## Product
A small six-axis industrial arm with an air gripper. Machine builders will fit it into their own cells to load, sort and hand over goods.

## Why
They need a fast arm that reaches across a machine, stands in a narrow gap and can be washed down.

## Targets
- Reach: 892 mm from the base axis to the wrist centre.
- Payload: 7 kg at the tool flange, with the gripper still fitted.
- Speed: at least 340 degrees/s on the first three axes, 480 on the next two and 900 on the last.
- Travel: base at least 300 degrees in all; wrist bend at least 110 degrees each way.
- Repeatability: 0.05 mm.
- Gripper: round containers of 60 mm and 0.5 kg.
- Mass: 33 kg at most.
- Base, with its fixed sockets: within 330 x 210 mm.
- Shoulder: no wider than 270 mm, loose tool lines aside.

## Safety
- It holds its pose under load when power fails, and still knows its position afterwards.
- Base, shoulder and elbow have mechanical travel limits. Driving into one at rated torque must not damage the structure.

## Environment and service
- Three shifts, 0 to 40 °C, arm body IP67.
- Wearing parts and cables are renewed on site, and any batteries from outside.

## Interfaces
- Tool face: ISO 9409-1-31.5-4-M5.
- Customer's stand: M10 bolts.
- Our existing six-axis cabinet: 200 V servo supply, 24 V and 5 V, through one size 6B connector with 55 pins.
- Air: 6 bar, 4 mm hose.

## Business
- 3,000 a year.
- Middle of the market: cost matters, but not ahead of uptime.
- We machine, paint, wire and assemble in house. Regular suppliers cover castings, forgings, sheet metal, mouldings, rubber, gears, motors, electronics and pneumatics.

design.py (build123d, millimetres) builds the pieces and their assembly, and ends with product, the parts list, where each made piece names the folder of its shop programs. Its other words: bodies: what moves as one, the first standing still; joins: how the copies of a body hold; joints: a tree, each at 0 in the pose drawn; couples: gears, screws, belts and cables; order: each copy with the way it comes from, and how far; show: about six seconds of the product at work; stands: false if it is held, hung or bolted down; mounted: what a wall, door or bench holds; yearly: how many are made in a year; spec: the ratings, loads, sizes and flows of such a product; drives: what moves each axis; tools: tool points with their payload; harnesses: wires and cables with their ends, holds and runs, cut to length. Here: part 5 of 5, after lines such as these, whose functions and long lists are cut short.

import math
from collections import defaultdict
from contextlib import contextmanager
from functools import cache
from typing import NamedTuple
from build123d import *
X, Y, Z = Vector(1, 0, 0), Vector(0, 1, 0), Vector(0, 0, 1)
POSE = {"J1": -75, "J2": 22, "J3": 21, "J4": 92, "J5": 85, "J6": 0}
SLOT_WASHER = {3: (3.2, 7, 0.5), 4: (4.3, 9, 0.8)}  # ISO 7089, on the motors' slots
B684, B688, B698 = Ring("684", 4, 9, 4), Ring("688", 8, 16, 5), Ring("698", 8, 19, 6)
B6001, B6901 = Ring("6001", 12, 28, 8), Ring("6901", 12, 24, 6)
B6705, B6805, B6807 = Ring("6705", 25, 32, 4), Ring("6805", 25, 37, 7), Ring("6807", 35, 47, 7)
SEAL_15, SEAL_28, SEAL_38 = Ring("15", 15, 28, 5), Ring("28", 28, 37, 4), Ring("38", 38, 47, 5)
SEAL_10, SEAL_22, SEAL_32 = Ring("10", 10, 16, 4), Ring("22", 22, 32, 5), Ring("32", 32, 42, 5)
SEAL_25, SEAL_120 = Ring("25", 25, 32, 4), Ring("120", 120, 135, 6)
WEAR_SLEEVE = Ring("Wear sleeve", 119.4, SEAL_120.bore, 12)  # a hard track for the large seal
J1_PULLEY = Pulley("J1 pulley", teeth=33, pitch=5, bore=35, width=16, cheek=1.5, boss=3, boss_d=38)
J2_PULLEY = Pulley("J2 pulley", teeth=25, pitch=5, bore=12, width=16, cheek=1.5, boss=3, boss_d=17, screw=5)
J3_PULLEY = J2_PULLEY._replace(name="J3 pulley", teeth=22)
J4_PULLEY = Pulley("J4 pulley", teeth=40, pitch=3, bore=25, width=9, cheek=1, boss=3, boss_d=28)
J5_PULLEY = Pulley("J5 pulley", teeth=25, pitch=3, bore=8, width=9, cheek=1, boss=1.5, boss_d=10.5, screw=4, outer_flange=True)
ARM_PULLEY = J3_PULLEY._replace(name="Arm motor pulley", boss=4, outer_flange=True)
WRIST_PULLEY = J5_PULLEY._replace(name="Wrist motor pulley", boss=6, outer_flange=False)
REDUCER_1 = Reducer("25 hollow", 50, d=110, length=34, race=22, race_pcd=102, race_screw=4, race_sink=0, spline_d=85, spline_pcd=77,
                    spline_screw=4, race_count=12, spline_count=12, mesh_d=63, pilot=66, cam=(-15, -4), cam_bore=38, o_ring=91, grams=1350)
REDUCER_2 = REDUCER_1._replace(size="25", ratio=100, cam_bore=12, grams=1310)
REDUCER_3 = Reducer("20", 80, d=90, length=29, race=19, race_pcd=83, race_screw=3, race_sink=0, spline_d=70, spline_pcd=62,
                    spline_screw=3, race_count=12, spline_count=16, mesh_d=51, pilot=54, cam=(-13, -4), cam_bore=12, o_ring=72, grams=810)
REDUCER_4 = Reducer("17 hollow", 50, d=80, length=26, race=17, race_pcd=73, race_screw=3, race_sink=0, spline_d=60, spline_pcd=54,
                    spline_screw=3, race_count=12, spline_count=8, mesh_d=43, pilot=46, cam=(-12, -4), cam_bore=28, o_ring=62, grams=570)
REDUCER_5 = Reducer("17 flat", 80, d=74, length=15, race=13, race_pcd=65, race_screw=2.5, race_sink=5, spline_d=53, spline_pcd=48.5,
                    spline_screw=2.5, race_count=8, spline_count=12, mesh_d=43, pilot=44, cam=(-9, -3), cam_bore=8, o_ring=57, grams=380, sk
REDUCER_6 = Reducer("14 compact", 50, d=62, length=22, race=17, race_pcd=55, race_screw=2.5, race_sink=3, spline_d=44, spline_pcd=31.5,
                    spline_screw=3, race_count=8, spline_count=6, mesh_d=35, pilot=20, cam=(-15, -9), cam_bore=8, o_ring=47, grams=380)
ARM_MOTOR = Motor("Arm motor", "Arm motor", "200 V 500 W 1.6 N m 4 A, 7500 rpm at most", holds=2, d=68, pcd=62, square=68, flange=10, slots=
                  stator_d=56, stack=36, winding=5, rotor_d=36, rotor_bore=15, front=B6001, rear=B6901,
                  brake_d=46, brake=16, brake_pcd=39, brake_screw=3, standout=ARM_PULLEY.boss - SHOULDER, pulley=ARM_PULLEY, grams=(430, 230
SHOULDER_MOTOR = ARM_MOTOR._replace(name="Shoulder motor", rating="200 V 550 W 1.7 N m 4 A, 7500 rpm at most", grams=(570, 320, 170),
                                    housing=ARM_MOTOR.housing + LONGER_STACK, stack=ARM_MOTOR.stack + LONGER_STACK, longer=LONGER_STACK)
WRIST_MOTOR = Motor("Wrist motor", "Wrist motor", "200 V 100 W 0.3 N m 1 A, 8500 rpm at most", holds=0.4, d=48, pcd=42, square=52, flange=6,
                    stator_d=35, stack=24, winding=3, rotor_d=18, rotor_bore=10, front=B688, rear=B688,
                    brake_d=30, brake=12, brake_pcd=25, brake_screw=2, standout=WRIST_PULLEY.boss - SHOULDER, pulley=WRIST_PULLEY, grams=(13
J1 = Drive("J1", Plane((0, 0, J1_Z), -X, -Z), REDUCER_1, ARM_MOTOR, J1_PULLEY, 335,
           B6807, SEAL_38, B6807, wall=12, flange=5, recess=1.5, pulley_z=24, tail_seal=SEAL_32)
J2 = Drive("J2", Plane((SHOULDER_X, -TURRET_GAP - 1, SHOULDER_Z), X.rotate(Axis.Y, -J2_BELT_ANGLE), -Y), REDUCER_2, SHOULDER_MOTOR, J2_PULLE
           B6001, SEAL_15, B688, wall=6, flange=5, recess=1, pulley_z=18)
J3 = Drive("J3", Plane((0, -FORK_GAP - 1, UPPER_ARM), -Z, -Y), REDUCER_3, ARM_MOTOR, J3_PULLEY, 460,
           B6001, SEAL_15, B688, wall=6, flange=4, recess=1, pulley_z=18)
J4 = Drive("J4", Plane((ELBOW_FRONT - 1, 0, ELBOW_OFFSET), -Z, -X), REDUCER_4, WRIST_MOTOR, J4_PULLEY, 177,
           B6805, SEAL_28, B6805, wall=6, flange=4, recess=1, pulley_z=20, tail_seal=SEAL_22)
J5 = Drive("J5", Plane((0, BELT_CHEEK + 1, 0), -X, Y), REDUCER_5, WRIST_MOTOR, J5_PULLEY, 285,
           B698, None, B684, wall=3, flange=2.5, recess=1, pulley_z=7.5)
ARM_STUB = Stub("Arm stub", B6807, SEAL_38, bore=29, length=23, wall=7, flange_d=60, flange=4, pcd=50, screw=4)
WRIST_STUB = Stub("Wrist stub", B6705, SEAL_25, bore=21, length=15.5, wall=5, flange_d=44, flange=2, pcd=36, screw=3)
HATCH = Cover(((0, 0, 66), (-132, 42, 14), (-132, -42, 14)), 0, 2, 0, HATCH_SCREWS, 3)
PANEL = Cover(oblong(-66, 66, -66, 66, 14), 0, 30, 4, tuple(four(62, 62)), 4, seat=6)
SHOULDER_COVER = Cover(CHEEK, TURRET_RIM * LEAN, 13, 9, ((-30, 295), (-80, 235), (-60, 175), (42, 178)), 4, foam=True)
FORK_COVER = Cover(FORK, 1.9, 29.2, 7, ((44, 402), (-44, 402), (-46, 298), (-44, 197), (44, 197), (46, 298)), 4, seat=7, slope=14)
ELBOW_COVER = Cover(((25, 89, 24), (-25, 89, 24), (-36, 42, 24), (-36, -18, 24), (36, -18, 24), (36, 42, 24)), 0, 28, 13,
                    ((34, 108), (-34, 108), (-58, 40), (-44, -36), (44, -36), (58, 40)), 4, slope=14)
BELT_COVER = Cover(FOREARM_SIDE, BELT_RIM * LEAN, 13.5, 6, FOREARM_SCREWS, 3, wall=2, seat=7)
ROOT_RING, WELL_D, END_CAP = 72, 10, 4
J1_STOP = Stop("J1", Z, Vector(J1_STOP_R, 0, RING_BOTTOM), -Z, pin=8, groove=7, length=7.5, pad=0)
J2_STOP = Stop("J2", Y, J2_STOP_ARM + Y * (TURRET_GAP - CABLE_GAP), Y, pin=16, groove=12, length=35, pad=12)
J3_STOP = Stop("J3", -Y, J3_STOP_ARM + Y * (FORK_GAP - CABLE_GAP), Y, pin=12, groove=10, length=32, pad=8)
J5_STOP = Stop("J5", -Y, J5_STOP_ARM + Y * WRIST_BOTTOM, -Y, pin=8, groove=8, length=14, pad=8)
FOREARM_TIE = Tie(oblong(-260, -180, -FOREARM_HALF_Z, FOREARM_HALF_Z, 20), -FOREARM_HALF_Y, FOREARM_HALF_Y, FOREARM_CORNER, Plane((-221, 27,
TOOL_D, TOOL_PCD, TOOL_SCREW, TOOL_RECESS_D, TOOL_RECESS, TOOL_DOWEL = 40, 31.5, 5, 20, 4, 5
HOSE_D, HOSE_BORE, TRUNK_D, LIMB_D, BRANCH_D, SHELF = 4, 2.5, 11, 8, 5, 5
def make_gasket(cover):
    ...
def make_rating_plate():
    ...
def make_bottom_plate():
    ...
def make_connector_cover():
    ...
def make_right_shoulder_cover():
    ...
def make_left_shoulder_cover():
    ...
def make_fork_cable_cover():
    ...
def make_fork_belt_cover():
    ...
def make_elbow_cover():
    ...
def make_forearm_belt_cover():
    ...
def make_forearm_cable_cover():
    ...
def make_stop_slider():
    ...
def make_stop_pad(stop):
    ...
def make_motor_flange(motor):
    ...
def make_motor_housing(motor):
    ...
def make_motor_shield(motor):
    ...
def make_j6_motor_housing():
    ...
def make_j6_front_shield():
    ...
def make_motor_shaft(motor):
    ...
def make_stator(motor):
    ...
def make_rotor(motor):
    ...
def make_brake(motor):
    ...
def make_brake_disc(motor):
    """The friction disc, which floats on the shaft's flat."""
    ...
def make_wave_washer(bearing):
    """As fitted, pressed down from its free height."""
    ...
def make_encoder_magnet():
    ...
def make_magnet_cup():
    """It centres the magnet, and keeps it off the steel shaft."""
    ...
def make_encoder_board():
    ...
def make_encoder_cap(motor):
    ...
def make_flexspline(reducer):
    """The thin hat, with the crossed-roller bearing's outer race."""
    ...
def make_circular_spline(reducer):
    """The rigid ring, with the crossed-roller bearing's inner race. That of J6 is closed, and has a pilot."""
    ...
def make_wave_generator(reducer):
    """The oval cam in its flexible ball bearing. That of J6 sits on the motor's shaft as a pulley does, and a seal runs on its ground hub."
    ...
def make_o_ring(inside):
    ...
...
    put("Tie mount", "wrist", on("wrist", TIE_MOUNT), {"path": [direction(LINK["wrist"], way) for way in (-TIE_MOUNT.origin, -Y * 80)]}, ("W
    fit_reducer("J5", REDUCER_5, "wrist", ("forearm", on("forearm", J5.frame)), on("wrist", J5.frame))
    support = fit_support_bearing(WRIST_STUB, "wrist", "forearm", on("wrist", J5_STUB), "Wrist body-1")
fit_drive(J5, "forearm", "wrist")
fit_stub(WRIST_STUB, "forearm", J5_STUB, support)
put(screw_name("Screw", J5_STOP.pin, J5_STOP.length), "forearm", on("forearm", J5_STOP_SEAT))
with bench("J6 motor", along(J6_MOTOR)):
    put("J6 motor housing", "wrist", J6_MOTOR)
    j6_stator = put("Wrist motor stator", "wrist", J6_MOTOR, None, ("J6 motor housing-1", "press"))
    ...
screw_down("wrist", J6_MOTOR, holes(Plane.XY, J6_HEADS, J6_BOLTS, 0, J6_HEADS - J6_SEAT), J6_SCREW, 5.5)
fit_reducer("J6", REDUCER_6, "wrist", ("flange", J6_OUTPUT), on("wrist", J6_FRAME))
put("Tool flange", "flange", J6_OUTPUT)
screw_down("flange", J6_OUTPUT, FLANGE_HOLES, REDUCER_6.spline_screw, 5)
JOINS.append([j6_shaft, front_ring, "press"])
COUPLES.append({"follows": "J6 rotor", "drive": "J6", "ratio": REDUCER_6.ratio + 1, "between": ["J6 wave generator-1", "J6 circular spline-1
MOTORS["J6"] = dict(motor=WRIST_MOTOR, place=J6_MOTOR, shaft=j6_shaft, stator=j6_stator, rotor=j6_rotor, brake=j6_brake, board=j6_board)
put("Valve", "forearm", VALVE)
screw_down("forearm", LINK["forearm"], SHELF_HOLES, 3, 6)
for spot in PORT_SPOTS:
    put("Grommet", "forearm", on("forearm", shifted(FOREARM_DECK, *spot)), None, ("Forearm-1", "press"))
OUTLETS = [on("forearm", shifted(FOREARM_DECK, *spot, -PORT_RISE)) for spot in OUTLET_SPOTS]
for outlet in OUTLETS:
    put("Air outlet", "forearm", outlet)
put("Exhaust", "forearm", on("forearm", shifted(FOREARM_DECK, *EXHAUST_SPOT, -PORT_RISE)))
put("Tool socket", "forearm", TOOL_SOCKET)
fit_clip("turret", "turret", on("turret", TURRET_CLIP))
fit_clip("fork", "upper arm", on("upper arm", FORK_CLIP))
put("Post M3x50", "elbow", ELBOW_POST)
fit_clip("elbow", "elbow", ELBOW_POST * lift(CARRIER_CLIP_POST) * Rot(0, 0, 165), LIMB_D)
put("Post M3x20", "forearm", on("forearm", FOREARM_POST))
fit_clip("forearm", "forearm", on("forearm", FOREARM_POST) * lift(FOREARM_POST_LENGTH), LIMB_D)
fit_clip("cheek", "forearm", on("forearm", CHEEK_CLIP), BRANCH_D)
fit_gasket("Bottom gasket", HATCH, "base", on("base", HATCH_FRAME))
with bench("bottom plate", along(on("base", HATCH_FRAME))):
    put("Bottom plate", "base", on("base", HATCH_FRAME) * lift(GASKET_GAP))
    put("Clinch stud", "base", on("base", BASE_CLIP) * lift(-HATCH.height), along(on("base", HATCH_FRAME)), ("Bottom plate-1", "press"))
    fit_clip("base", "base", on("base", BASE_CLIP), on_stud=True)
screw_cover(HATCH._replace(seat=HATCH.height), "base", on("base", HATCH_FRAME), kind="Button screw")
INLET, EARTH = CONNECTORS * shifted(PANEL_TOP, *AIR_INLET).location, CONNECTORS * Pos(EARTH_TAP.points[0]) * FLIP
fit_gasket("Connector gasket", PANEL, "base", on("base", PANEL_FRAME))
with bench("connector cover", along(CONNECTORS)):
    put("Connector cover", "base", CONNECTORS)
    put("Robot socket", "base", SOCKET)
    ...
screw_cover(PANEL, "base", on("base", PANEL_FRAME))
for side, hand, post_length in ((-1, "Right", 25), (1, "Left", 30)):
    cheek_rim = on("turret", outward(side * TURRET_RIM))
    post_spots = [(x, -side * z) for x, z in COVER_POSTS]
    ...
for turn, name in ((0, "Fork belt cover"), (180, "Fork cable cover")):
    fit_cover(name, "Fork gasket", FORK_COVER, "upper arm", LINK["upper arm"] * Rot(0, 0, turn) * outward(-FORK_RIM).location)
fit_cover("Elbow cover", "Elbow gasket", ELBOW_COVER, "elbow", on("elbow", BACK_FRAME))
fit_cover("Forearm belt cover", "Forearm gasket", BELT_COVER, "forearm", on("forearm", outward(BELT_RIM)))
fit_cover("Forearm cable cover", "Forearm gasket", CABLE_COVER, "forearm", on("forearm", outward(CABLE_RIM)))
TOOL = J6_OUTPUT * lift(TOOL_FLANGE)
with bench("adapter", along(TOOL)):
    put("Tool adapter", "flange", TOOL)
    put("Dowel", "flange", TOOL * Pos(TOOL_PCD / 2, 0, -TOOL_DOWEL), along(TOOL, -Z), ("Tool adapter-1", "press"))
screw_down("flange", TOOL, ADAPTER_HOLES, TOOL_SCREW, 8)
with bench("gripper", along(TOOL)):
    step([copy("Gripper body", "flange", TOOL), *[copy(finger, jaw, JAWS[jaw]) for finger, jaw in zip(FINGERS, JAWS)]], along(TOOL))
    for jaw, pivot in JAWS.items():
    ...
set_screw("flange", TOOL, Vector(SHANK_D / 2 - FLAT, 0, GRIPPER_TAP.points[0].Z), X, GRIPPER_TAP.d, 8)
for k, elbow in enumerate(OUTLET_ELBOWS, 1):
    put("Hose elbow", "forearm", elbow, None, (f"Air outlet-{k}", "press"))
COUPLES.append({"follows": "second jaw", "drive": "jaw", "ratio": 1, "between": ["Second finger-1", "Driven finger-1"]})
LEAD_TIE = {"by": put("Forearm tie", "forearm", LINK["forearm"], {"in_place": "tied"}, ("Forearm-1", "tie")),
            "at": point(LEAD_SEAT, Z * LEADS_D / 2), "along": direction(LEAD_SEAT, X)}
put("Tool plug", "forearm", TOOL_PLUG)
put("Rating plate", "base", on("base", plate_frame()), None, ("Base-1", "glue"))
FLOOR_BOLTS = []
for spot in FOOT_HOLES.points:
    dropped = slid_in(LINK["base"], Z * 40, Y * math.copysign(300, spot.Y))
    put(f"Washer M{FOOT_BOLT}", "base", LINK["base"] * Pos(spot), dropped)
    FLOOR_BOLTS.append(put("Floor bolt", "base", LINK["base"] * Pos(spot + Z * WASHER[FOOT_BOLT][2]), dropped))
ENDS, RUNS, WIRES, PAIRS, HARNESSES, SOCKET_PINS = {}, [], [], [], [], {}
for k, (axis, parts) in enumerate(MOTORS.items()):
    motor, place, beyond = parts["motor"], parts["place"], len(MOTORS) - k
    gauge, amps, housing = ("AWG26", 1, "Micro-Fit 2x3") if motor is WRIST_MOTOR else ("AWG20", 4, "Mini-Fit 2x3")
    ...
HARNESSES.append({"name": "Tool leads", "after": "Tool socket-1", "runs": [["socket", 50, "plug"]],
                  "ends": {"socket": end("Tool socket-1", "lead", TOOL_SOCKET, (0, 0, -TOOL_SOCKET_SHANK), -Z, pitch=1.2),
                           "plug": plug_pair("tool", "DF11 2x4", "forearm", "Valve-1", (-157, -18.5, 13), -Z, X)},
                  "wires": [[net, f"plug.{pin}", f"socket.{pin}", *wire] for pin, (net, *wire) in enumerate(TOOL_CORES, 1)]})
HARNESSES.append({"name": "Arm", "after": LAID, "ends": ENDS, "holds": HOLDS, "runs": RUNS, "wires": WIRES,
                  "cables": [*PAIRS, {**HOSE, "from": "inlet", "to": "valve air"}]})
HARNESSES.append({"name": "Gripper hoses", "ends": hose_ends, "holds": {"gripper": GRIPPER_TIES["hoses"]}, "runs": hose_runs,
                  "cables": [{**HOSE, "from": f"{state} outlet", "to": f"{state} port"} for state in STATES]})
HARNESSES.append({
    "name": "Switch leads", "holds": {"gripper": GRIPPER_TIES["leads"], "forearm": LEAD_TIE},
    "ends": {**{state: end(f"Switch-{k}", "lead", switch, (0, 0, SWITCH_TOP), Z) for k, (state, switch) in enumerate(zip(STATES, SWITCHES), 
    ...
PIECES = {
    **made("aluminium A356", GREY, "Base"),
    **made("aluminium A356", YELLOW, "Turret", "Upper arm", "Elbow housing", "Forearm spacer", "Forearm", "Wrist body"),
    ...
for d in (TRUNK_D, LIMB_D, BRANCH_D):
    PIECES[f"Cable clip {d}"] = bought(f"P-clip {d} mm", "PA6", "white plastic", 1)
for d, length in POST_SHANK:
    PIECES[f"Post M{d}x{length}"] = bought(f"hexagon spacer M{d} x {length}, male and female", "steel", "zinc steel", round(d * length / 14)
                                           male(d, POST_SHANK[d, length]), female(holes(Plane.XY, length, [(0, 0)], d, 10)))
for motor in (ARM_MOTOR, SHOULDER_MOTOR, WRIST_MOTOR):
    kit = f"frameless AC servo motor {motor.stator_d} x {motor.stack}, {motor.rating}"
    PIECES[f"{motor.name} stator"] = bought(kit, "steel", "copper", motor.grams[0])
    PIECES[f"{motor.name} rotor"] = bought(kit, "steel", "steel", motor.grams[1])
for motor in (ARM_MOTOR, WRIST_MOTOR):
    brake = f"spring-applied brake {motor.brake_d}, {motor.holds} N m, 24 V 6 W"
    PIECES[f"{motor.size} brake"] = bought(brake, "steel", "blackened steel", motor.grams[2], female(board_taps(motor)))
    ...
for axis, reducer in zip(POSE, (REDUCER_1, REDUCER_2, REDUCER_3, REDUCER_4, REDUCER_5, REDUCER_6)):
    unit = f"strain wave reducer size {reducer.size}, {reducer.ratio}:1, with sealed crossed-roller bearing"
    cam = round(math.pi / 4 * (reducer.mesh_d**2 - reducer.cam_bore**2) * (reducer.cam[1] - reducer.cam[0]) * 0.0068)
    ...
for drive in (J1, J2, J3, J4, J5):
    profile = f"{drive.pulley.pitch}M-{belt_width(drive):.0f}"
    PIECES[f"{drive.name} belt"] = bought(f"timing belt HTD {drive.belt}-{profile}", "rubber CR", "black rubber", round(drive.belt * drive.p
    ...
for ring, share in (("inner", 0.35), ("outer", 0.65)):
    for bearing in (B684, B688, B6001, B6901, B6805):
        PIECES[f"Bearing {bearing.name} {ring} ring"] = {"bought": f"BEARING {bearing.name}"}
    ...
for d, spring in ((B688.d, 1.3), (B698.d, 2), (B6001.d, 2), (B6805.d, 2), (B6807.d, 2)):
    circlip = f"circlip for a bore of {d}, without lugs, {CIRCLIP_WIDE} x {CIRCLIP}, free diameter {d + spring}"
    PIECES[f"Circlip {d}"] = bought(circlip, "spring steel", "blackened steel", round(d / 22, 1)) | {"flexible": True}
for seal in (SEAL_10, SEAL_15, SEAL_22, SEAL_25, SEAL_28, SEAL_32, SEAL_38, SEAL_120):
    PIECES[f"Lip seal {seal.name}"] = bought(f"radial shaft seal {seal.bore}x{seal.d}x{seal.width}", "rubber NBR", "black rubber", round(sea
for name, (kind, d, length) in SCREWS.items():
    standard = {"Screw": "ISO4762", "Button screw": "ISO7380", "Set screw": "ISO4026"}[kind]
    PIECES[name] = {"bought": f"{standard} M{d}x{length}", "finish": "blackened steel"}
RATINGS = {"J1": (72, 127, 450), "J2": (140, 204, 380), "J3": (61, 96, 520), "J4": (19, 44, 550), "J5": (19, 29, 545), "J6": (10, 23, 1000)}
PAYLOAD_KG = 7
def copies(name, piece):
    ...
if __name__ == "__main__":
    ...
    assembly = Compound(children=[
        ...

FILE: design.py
        *copies("Connector cover", make_connector_cover()),  # Connector cover
        *copies("Right shoulder cover", make_right_shoulder_cover()),  # Right shoulder cover
        *copies("Left shoulder cover", make_left_shoulder_cover()),  # Left shoulder cover
        *copies("Fork belt cover", make_fork_belt_cover()),  # Fork belt cover
        *copies("Fork cable cover", make_fork_cable_cover()),  # Fork cable cover

        *copies("Elbow cover", make_elbow_cover()),  # Elbow cover
        *copies("Forearm belt cover", make_forearm_belt_cover()),  # Forearm belt cover
        *copies("Forearm cable cover", make_forearm_cable_cover()),  # Forearm cable cover
        *copies("Shoulder gasket", make_gasket(SHOULDER_COVER)),  # Shoulder gasket
        *copies("Fork gasket", make_gasket(FORK_COVER)),  # Fork gasket
        *copies("Elbow gasket", make_gasket(ELBOW_COVER)),  # Elbow gasket
        *copies("Forearm gasket", make_gasket(BELT_COVER)),  # Forearm gasket
        *copies("Bottom gasket", make_gasket(HATCH)),  # Bottom gasket
        *copies("Connector gasket", make_gasket(PANEL)),  # Connector gasket
        *copies("Battery gasket", make_battery_gasket()),  # Battery gasket
        *copies("Bottom plate", make_bottom_plate()),  # Bottom plate
        *copies("J4 motor carrier", make_j4_motor_carrier()),  # J4 motor carrier
        *copies("Arm motor flange", make_motor_flange(ARM_MOTOR)),  # Arm motor flange
        *copies("Wrist motor flange", make_motor_flange(WRIST_MOTOR)),  # Wrist motor flange
        *copies("Arm motor housing", make_motor_housing(ARM_MOTOR)),  # Arm motor housing
        *copies("Shoulder motor housing", make_motor_housing(SHOULDER_MOTOR)),  # Shoulder motor housing
        *copies("Wrist motor housing", make_motor_housing(WRIST_MOTOR)),  # Wrist motor housing
        *copies("Arm motor shield", make_motor_shield(ARM_MOTOR)),  # Arm motor shield
        *copies("Wrist motor shield", make_motor_shield(WRIST_MOTOR)),  # Wrist motor shield
        *copies("J6 motor housing", make_j6_motor_housing()),  # J6 motor housing
        *copies("J6 front shield", make_j6_front_shield()),  # J6 front shield
        *copies("J1 input housing", make_input_housing(J1)),  # J1 input housing
        *copies("J2 input housing", make_input_housing(J2)),  # J2 input housing
        *copies("J3 input housing", make_input_housing(J3)),  # J3 input housing
        *copies("J4 input housing", make_input_housing(J4)),  # J4 input housing
        *copies("J5 input housing", make_input_housing(J5)),  # J5 input housing
        *copies("Magnet cup", make_magnet_cup()),  # Magnet cup
        *copies("Tool adapter", make_tool_adapter()),  # Tool adapter
        *copies("Jaw plate", make_jaw_plate()),  # Jaw plate
        *copies("Arm motor shaft", make_motor_shaft(ARM_MOTOR)),  # Arm motor shaft
        *copies("Shoulder motor shaft", make_motor_shaft(SHOULDER_MOTOR)),  # Shoulder motor shaft
        *copies("Wrist motor shaft", make_motor_shaft(WRIST_MOTOR)),  # Wrist motor shaft
        *copies("J1 input shaft", make_input_shaft(J1)),  # J1 input shaft
        *copies("J2 input shaft", make_input_shaft(J2)),  # J2 input shaft
        *copies("J3 input shaft", make_input_shaft(J3)),  # J3 input shaft
        *copies("J4 input shaft", make_input_shaft(J4)),  # J4 input shaft
        *copies("J5 input shaft", make_input_shaft(J5)),  # J5 input shaft
        *copies("Arm stub", make_stub(ARM_STUB)),  # Arm stub
        *copies("Wrist stub", make_stub(WRIST_STUB)),  # Wrist stub
        *copies("Tool flange", make_tool_flange()),  # Tool flange
        *copies("Prong", make_prong()),  # Prong
        *copies("Prong bar", make_prong_bar()),  # Prong bar
        *copies("Rating plate", make_rating_plate()),  # Rating plate
        *copies("Stop slider", make_stop_slider()),  # Stop slider
        *copies("J1 stop pad", make_stop_pad(J1_STOP)),  # J1 stop pad
        *copies("J2 stop pad", make_stop_pad(J2_STOP)),  # J2 stop pad
        *copies("J3 stop pad", make_stop_pad(J3_STOP)),  # J3 stop pad
        *copies("J5 stop pad", make_stop_pad(J5_STOP)),  # J5 stop pad
        *copies("Arm motor cap", make_encoder_cap(ARM_MOTOR)),  # Arm motor cap
        *copies("Wrist motor cap", make_encoder_cap(WRIST_MOTOR)),  # Wrist motor cap
        *copies("J1 guide tube", make_guide_tube(J1)),  # J1 guide tube
        *copies("J4 guide tube", make_guide_tube(J4)),  # J4 guide tube
        *copies("Battery lid", make_battery_lid()),  # Battery lid
        *copies("Encoder board", make_encoder_board()),  # Encoder board
        *copies("Encoder magnet", make_encoder_magnet()),  # Encoder magnet
        *copies("Forearm tie", make_tie(FOREARM_TIE)),  # Forearm tie
        *copies("Dowel", make_dowel(TOOL_DOWEL, 2 * TOOL_DOWEL)),  # Dowel
        *copies("J2 stop pin", make_stop_pin(J2_STOP)),  # J2 stop pin
        *copies("J3 stop pin", make_stop_pin(J3_STOP)),  # J3 stop pin
        *copies("Floor bolt", make_floor_bolt()),  # Floor bolt
        *copies("Washer M4", make_washer(4)),  # Washer M4
        *copies("Washer M5", make_washer(5)),  # Washer M5
        *copies("Washer M10", make_washer(10)),  # Washer M10
        *copies("Slot washer M3", make_washer(3, SLOT_WASHER)),  # Slot washer M3
        *copies("Slot washer M4", make_washer(4, SLOT_WASHER)),  # Slot washer M4
        *copies("Wear sleeve", make_seal_track(WEAR_SLEEVE)),  # Wear sleeve
        *copies("Prong sleeve", make_prong_sleeve()),  # Prong sleeve
        *copies("Well cap", make_end_cap(WELL_D)),  # Well cap
        *copies("Sealing washer", make_sealing_washer()),  # Sealing washer
        *copies("Grommet", make_grommet()),  # Grommet
        *copies("Clinch stud", make_clinch_stud()),  # Clinch stud
        *copies("Lock nut", make_lock_nut()),  # Lock nut
        *copies("Battery holder", make_battery_holder()),  # Battery holder
        *copies("Cell", make_cell()),  # Cell
        *copies("Robot socket", make_robot_socket()),  # Robot socket
        *copies("Tool socket", make_tool_socket()),  # Tool socket
        *copies("Tool plug", make_tool_plug()),  # Tool plug
        *copies("Air inlet", make_air_inlet()),  # Air inlet
        *copies("Air outlet", make_air_outlet()),  # Air outlet
        *copies("Exhaust", make_exhaust()),  # Exhaust
        *copies("Valve", make_valve()),  # Valve
        *copies("Gripper body", make_gripper_body()),  # Gripper body
        *copies("Driven finger", make_finger(0)),  # Driven finger
        *copies("Second finger", make_finger(0.5)),  # Second finger
        *copies("Speed controller", make_speed_controller()),  # Speed controller
        *copies("Hose elbow", make_hose_elbow()),  # Hose elbow
        *copies("Switch rail", make_switch_rail()),  # Switch rail
        *copies("Switch", make_switch()),  # Switch
        *copies("Tie mount", make_tie_mount()),  # Tie mount
        *copies("Cable clip 11", make_clip(TRUNK_D)),  # Cable clip 11
        *copies("Cable clip 8", make_clip(LIMB_D)),  # Cable clip 8
        *copies("Cable clip 5", make_clip(BRANCH_D)),  # Cable clip 5
        *copies("Post M3x20", make_post(3, 20)),  # Post M3x20
        *copies("Post M3x50", make_post(3, 50)),  # Post M3x50
        *copies("Post M4x25", make_post(4, 25)),  # Post M4x25
        *copies("Post M4x30", make_post(4, 30)),  # Post M4x30
        *copies("Arm motor stator", make_stator(ARM_MOTOR)),  # Arm motor stator
        *copies("Arm motor rotor", make_rotor(ARM_MOTOR)),  # Arm motor rotor
        *copies("Arm motor brake", make_brake(ARM_MOTOR)),  # Arm motor brake
        *copies("Wave washer 6901", make_wave_washer(B6901)),  # Wave washer 6901
        *copies("Arm motor brake disc", make_brake_disc(ARM_MOTOR)),  # Arm motor brake disc
        *copies("Shoulder motor stator", make_stator(SHOULDER_MOTOR)),  # Shoulder motor stator
        *copies("Wrist motor stator", make_stator(WRIST_MOTOR)),  # Wrist motor stator
        *copies("Shoulder motor rotor", make_rotor(SHOULDER_MOTOR)),  # Shoulder motor rotor
        *copies("Wrist motor rotor", make_rotor(WRIST_MOTOR)),  # Wrist motor rotor
        *copies("Wrist motor brake", make_brake(WRIST_MOTOR)),  # Wrist motor brake
        *copies("Wave washer 688", make_wave_washer(B688)),  # Wave washer 688
        *copies("Wrist motor brake disc", make_brake_disc(WRIST_MOTOR)),  # Wrist motor brake disc
        *copies("J1 flexspline", make_flexspline(REDUCER_1)),  # J1 flexspline
        *copies("J1 circular spline", make_circular_spline(REDUCER_1)),  # J1 circular spline
        *copies("J1 wave generator", make_wave_generator(REDUCER_1)),  # J1 wave generator
        *copies("O-ring 91", make_o_ring(REDUCER_1.o_ring)),  # O-ring 91
        *copies("J2 flexspline", make_flexspline(REDUCER_2)),  # J2 flexspline
        *copies("J2 circular spline", make_circular_spline(REDUCER_2)),  # J2 circular spline
        *copies("J2 wave generator", make_wave_generator(REDUCER_2)),  # J2 wave generator
        *copies("J3 flexspline", make_flexspline(REDUCER_3)),  # J3 flexspline
        *copies("J3 circular spline", make_circular_spline(REDUCER_3)),  # J3 circular spline
        *copies("J3 wave generator", make_wave_generator(REDUCER_3)),  # J3 wave generator
        *copies("O-ring 72", make_o_ring(REDUCER_3.o_ring)),  # O-ring 72
        *copies("J4 flexspline", make_flexspline(REDUCER_4)),  # J4 flexspline
        *copies("J4 circular spline", make_circular_spline(REDUCER_4)),  # J4 circular spline
        *copies("J4 wave generator", make_wave_generator(REDUCER_4)),  # J4 wave generator
        *copies("O-ring 62", make_o_ring(REDUCER_4.o_ring)),  # O-ring 62
        *copies("J5 flexspline", make_flexspline(REDUCER_5)),  # J5 flexspline
        *copies("J5 circular spline", make_circular_spline(REDUCER_5)),  # J5 circular spline
        *copies("J5 wave generator", make_wave_generator(REDUCER_5)),  # J5 wave generator
        *copies("O-ring 57", make_o_ring(REDUCER_5.o_ring)),  # O-ring 57
        *copies("J6 flexspline", make_flexspline(REDUCER_6)),  # J6 flexspline
        *copies("J6 circular spline", make_circular_spline(REDUCER_6)),  # J6 circular spline
        *copies("J6 wave generator", make_wave_generator(REDUCER_6)),  # J6 wave generator
        *copies("O-ring 47", make_o_ring(REDUCER_6.o_ring)),  # O-ring 47
        *copies("J1 belt", make_belt(J1)),  # J1 belt
        *copies("J1 pulley", make_pulley(J1_PULLEY)),  # J1 pulley
        *copies("J2 belt", make_belt(J2)),  # J2 belt
        *copies("J2 pulley", make_pulley(J2_PULLEY)),  # J2 pulley
        *copies("J3 belt", make_belt(J3)),  # J3 belt
        *copies("J3 pulley", make_pulley(J3_PULLEY)),  # J3 pulley
        *copies("J4 belt", make_belt(J4)),  # J4 belt
        *copies("J4 pulley", make_pulley(J4_PULLEY)),  # J4 pulley
        *copies("J5 belt", make_belt(J5)),  # J5 belt
        *copies("J5 pulley", make_pulley(J5_PULLEY)),  # J5 pulley
        *copies("Arm motor pulley", make_pulley(ARM_PULLEY)),  # Arm motor pulley
        *copies("Wrist motor pulley", make_pulley(WRIST_PULLEY)),  # Wrist motor pulley
        *copies("Bearing 688 inner ring", make_inner_ring(B688)),  # Bearing 688 inner ring
        *copies("Bearing 6001 inner ring", make_inner_ring(B6001)),  # Bearing 6001 inner ring
        *copies("Bearing 6901 inner ring", make_inner_ring(B6901)),  # Bearing 6901 inner ring
        *copies("Bearing 6805 inner ring", make_inner_ring(B6805)),  # Bearing 6805 inner ring
        *copies("Bearing 684 inner ring", make_inner_ring(B684)),  # Bearing 684 inner ring
        *copies("Bearing 698 inner ring", make_inner_ring(B698)),  # Bearing 698 inner ring
        *copies("Bearing 6705 inner ring", make_inner_ring(B6705)),  # Bearing 6705 inner ring
        *copies("Bearing 6807 inner ring", make_inner_ring(B6807)),  # Bearing 6807 inner ring
        *copies("Bearing 688 outer ring", make_outer_ring(B688)),  # Bearing 688 outer ring
        *copies("Bearing 6001 outer ring", make_outer_ring(B6001)),  # Bearing 6001 outer ring
        *copies("Bearing 6901 outer ring", make_outer_ring(B6901)),  # Bearing 6901 outer ring
        *copies("Bearing 6805 outer ring", make_outer_ring(B6805)),  # Bearing 6805 outer ring
        *copies("Bearing 684 outer ring", make_outer_ring(B684)),  # Bearing 684 outer ring
        *copies("Bearing 698 outer ring", make_outer_ring(B698)),  # Bearing 698 outer ring
        *copies("Bearing 6705 outer ring", make_outer_ring(B6705)),  # Bearing 6705 outer ring
        *copies("Bearing 6807 outer ring", make_outer_ring(B6807)),  # Bearing 6807 outer ring
        *copies("Circlip 16", make_circlip(B688.d)),  # Circlip 16
        *copies("Circlip 19", make_circlip(B698.d)),  # Circlip 19
        *copies("Circlip 28", make_circlip(B6001.d)),  # Circlip 28
        *copies("Circlip 37", make_circlip(B6805.d)),  # Circlip 37
        *copies("Circlip 47", make_circlip(B6807.d)),  # Circlip 47
        *copies("Lip seal 10", make_lip_seal(SEAL_10)),  # Lip seal 10
        *copies("Lip seal 15", make_lip_seal(SEAL_15)),  # Lip seal 15
        *copies("Lip seal 22", make_lip_seal(SEAL_22)),  # Lip seal 22
        *copies("Lip seal 25", make_lip_seal(SEAL_25)),  # Lip seal 25
        *copies("Lip seal 28", make_lip_seal(SEAL_28)),  # Lip seal 28
        *copies("Lip seal 32", make_lip_seal(SEAL_32)),  # Lip seal 32
        *copies("Lip seal 38", make_lip_seal(SEAL_38)),  # Lip seal 38
        *copies("Lip seal 120", make_lip_seal(SEAL_120)),  # Lip seal 120
        *copies("Button screw M3x6", make_screw("Button screw", 3, 6)),  # Button screw M3x6
        *copies("Button screw M3x8", make_screw("Button screw", 3, 8)),  # Button screw M3x8
        *copies("Button screw M4x6", make_screw("Button screw", 4, 6)),  # Button screw M4x6
        *copies("Button screw M4x10", make_screw("Button screw", 4, 10)),  # Button screw M4x10
        *copies("Button screw M5x12", make_screw("Button screw", 5, 12)),  # Button screw M5x12
        *copies("Screw M2x4", make_screw("Screw", 2, 4)),  # Screw M2x4
        *copies("Screw M2x6", make_screw("Screw", 2, 6)),  # Screw M2x6
        *copies("Screw M2x10", make_screw("Screw", 2, 10)),  # Screw M2x10
        *copies("Screw M2x16", make_screw("Screw", 2, 16)),  # Screw M2x16
        *copies("Screw M2.5x10", make_screw("Screw", 2.5, 10)),  # Screw M2.5x10
        *copies("Screw M2.5x12", make_screw("Screw", 2.5, 12)),  # Screw M2.5x12
        *copies("Screw M2.5x18", make_screw("Screw", 2.5, 18)),  # Screw M2.5x18
        *copies("Screw M3x6", make_screw("Screw", 3, 6)),  # Screw M3x6
        *copies("Screw M3x8", make_screw("Screw", 3, 8)),  # Screw M3x8
        *copies("Screw M3x10", make_screw("Screw", 3, 10)),  # Screw M3x10
        *copies("Screw M3x12", make_screw("Screw", 3, 12)),  # Screw M3x12
        *copies("Screw M3x14", make_screw("Screw", 3, 14)),  # Screw M3x14
        *copies("Screw M3x16", make_screw("Screw", 3, 16)),  # Screw M3x16
        *copies("Screw M3x22", make_screw("Screw", 3, 22)),  # Screw M3x22
        *copies("Screw M3x25", make_screw("Screw", 3, 25)),  # Screw M3x25
        *copies("Screw M4x6", make_screw("Screw", 4, 6)),  # Screw M4x6
        *copies("Screw M4x10", make_screw("Screw", 4, 10)),  # Screw M4x10
        *copies("Screw M4x12", make_screw("Screw", 4, 12)),  # Screw M4x12
        *copies("Screw M4x14", make_screw("Screw", 4, 14)),  # Screw M4x14
        *copies("Screw M4x18", make_screw("Screw", 4, 18)),  # Screw M4x18
        *copies("Screw M4x25", make_screw("Screw", 4, 25)),  # Screw M4x25
        *copies("Screw M4x30", make_screw("Screw", 4, 30)),  # Screw M4x30
        *copies("Screw M5x8", make_screw("Screw", 5, 8)),  # Screw M5x8
        *copies("Screw M5x16", make_screw("Screw", 5, 16)),  # Screw M5x16
        *copies("Screw M8x14", make_screw("Screw", 8, 14)),  # Screw M8x14
        *copies("Set screw M6x8", make_screw("Set screw", 6, 8)),  # Set screw M6x8
    ])

product = {
    "name": "Six-axis industrial arm, 892 mm reach, with air gripper",
    "yearly": 3000,
    "pieces": PIECES,
    "bodies": BODIES,
    "joins": JOINS,
    "joints": JOINTS,
    "couples": COUPLES,
    "drives": [{"joint": axis, "by": [MOTORS[axis]["stator"], MOTORS[axis]["rotor"]], "rated": rated, "peak": peak, "speed": speed, "brake": True}
               for axis, (rated, peak, speed) in RATINGS.items()]
              + [{"joint": "jaw", "by": ["Gripper body-1", "Driven finger-1"], "rated": 2, "peak": 2.2, "speed": 400}],
    "tools": [{"on": "Tool flange-1", "at": point(TOOL), "payload_kg": PAYLOAD_KG}],
    "harnesses": HARNESSES,
    "order": ORDER,
    "show": [{"move": {"J2": -8, "J3": 4}, "seconds": 0.7},
             {"move": {"J1": -12, "J2": 10, "J3": -5, "J4": -POSE["J4"], "J5": -160, "J6": 90}, "seconds": 1.3},
             {"move": {"jaw": 90}, "seconds": 0.4},
             {"move": {"J2": -20, "J3": -5, "J5": -175}, "seconds": 0.7},
             {"move": {"J1": 110, "J2": 18, "J3": 10, "J5": -76, "J6": 0}, "seconds": 1.4},
             {"move": {"jaw": 0}, "seconds": 0.4},
             {"move": dict.fromkeys(POSE, 0), "seconds": 1.4}],
    "stands": False,
    "mounted": ["Base-1", *FLOOR_BOLTS],
    "spec": {"grams": 29800, "volts": 200, "ip": 67, "mates": [["Tool flange-1", f"PCD {TOOL_PCD}"]],
             "loads": [{"on": "Tool flange-1", "newtons": round(9.81 * PAYLOAD_KG), "way": [0, 0, -1], "at": point(TOOL)}],
             # The way through the valve is not drawn
             "flows": [{"of": "air", "bar": 6, "in": point(INLET, Z * 10), "out": point(OUTLETS[0], Z * (PORT_RISE + 10)), "bore": HOSE_BORE}]},
}
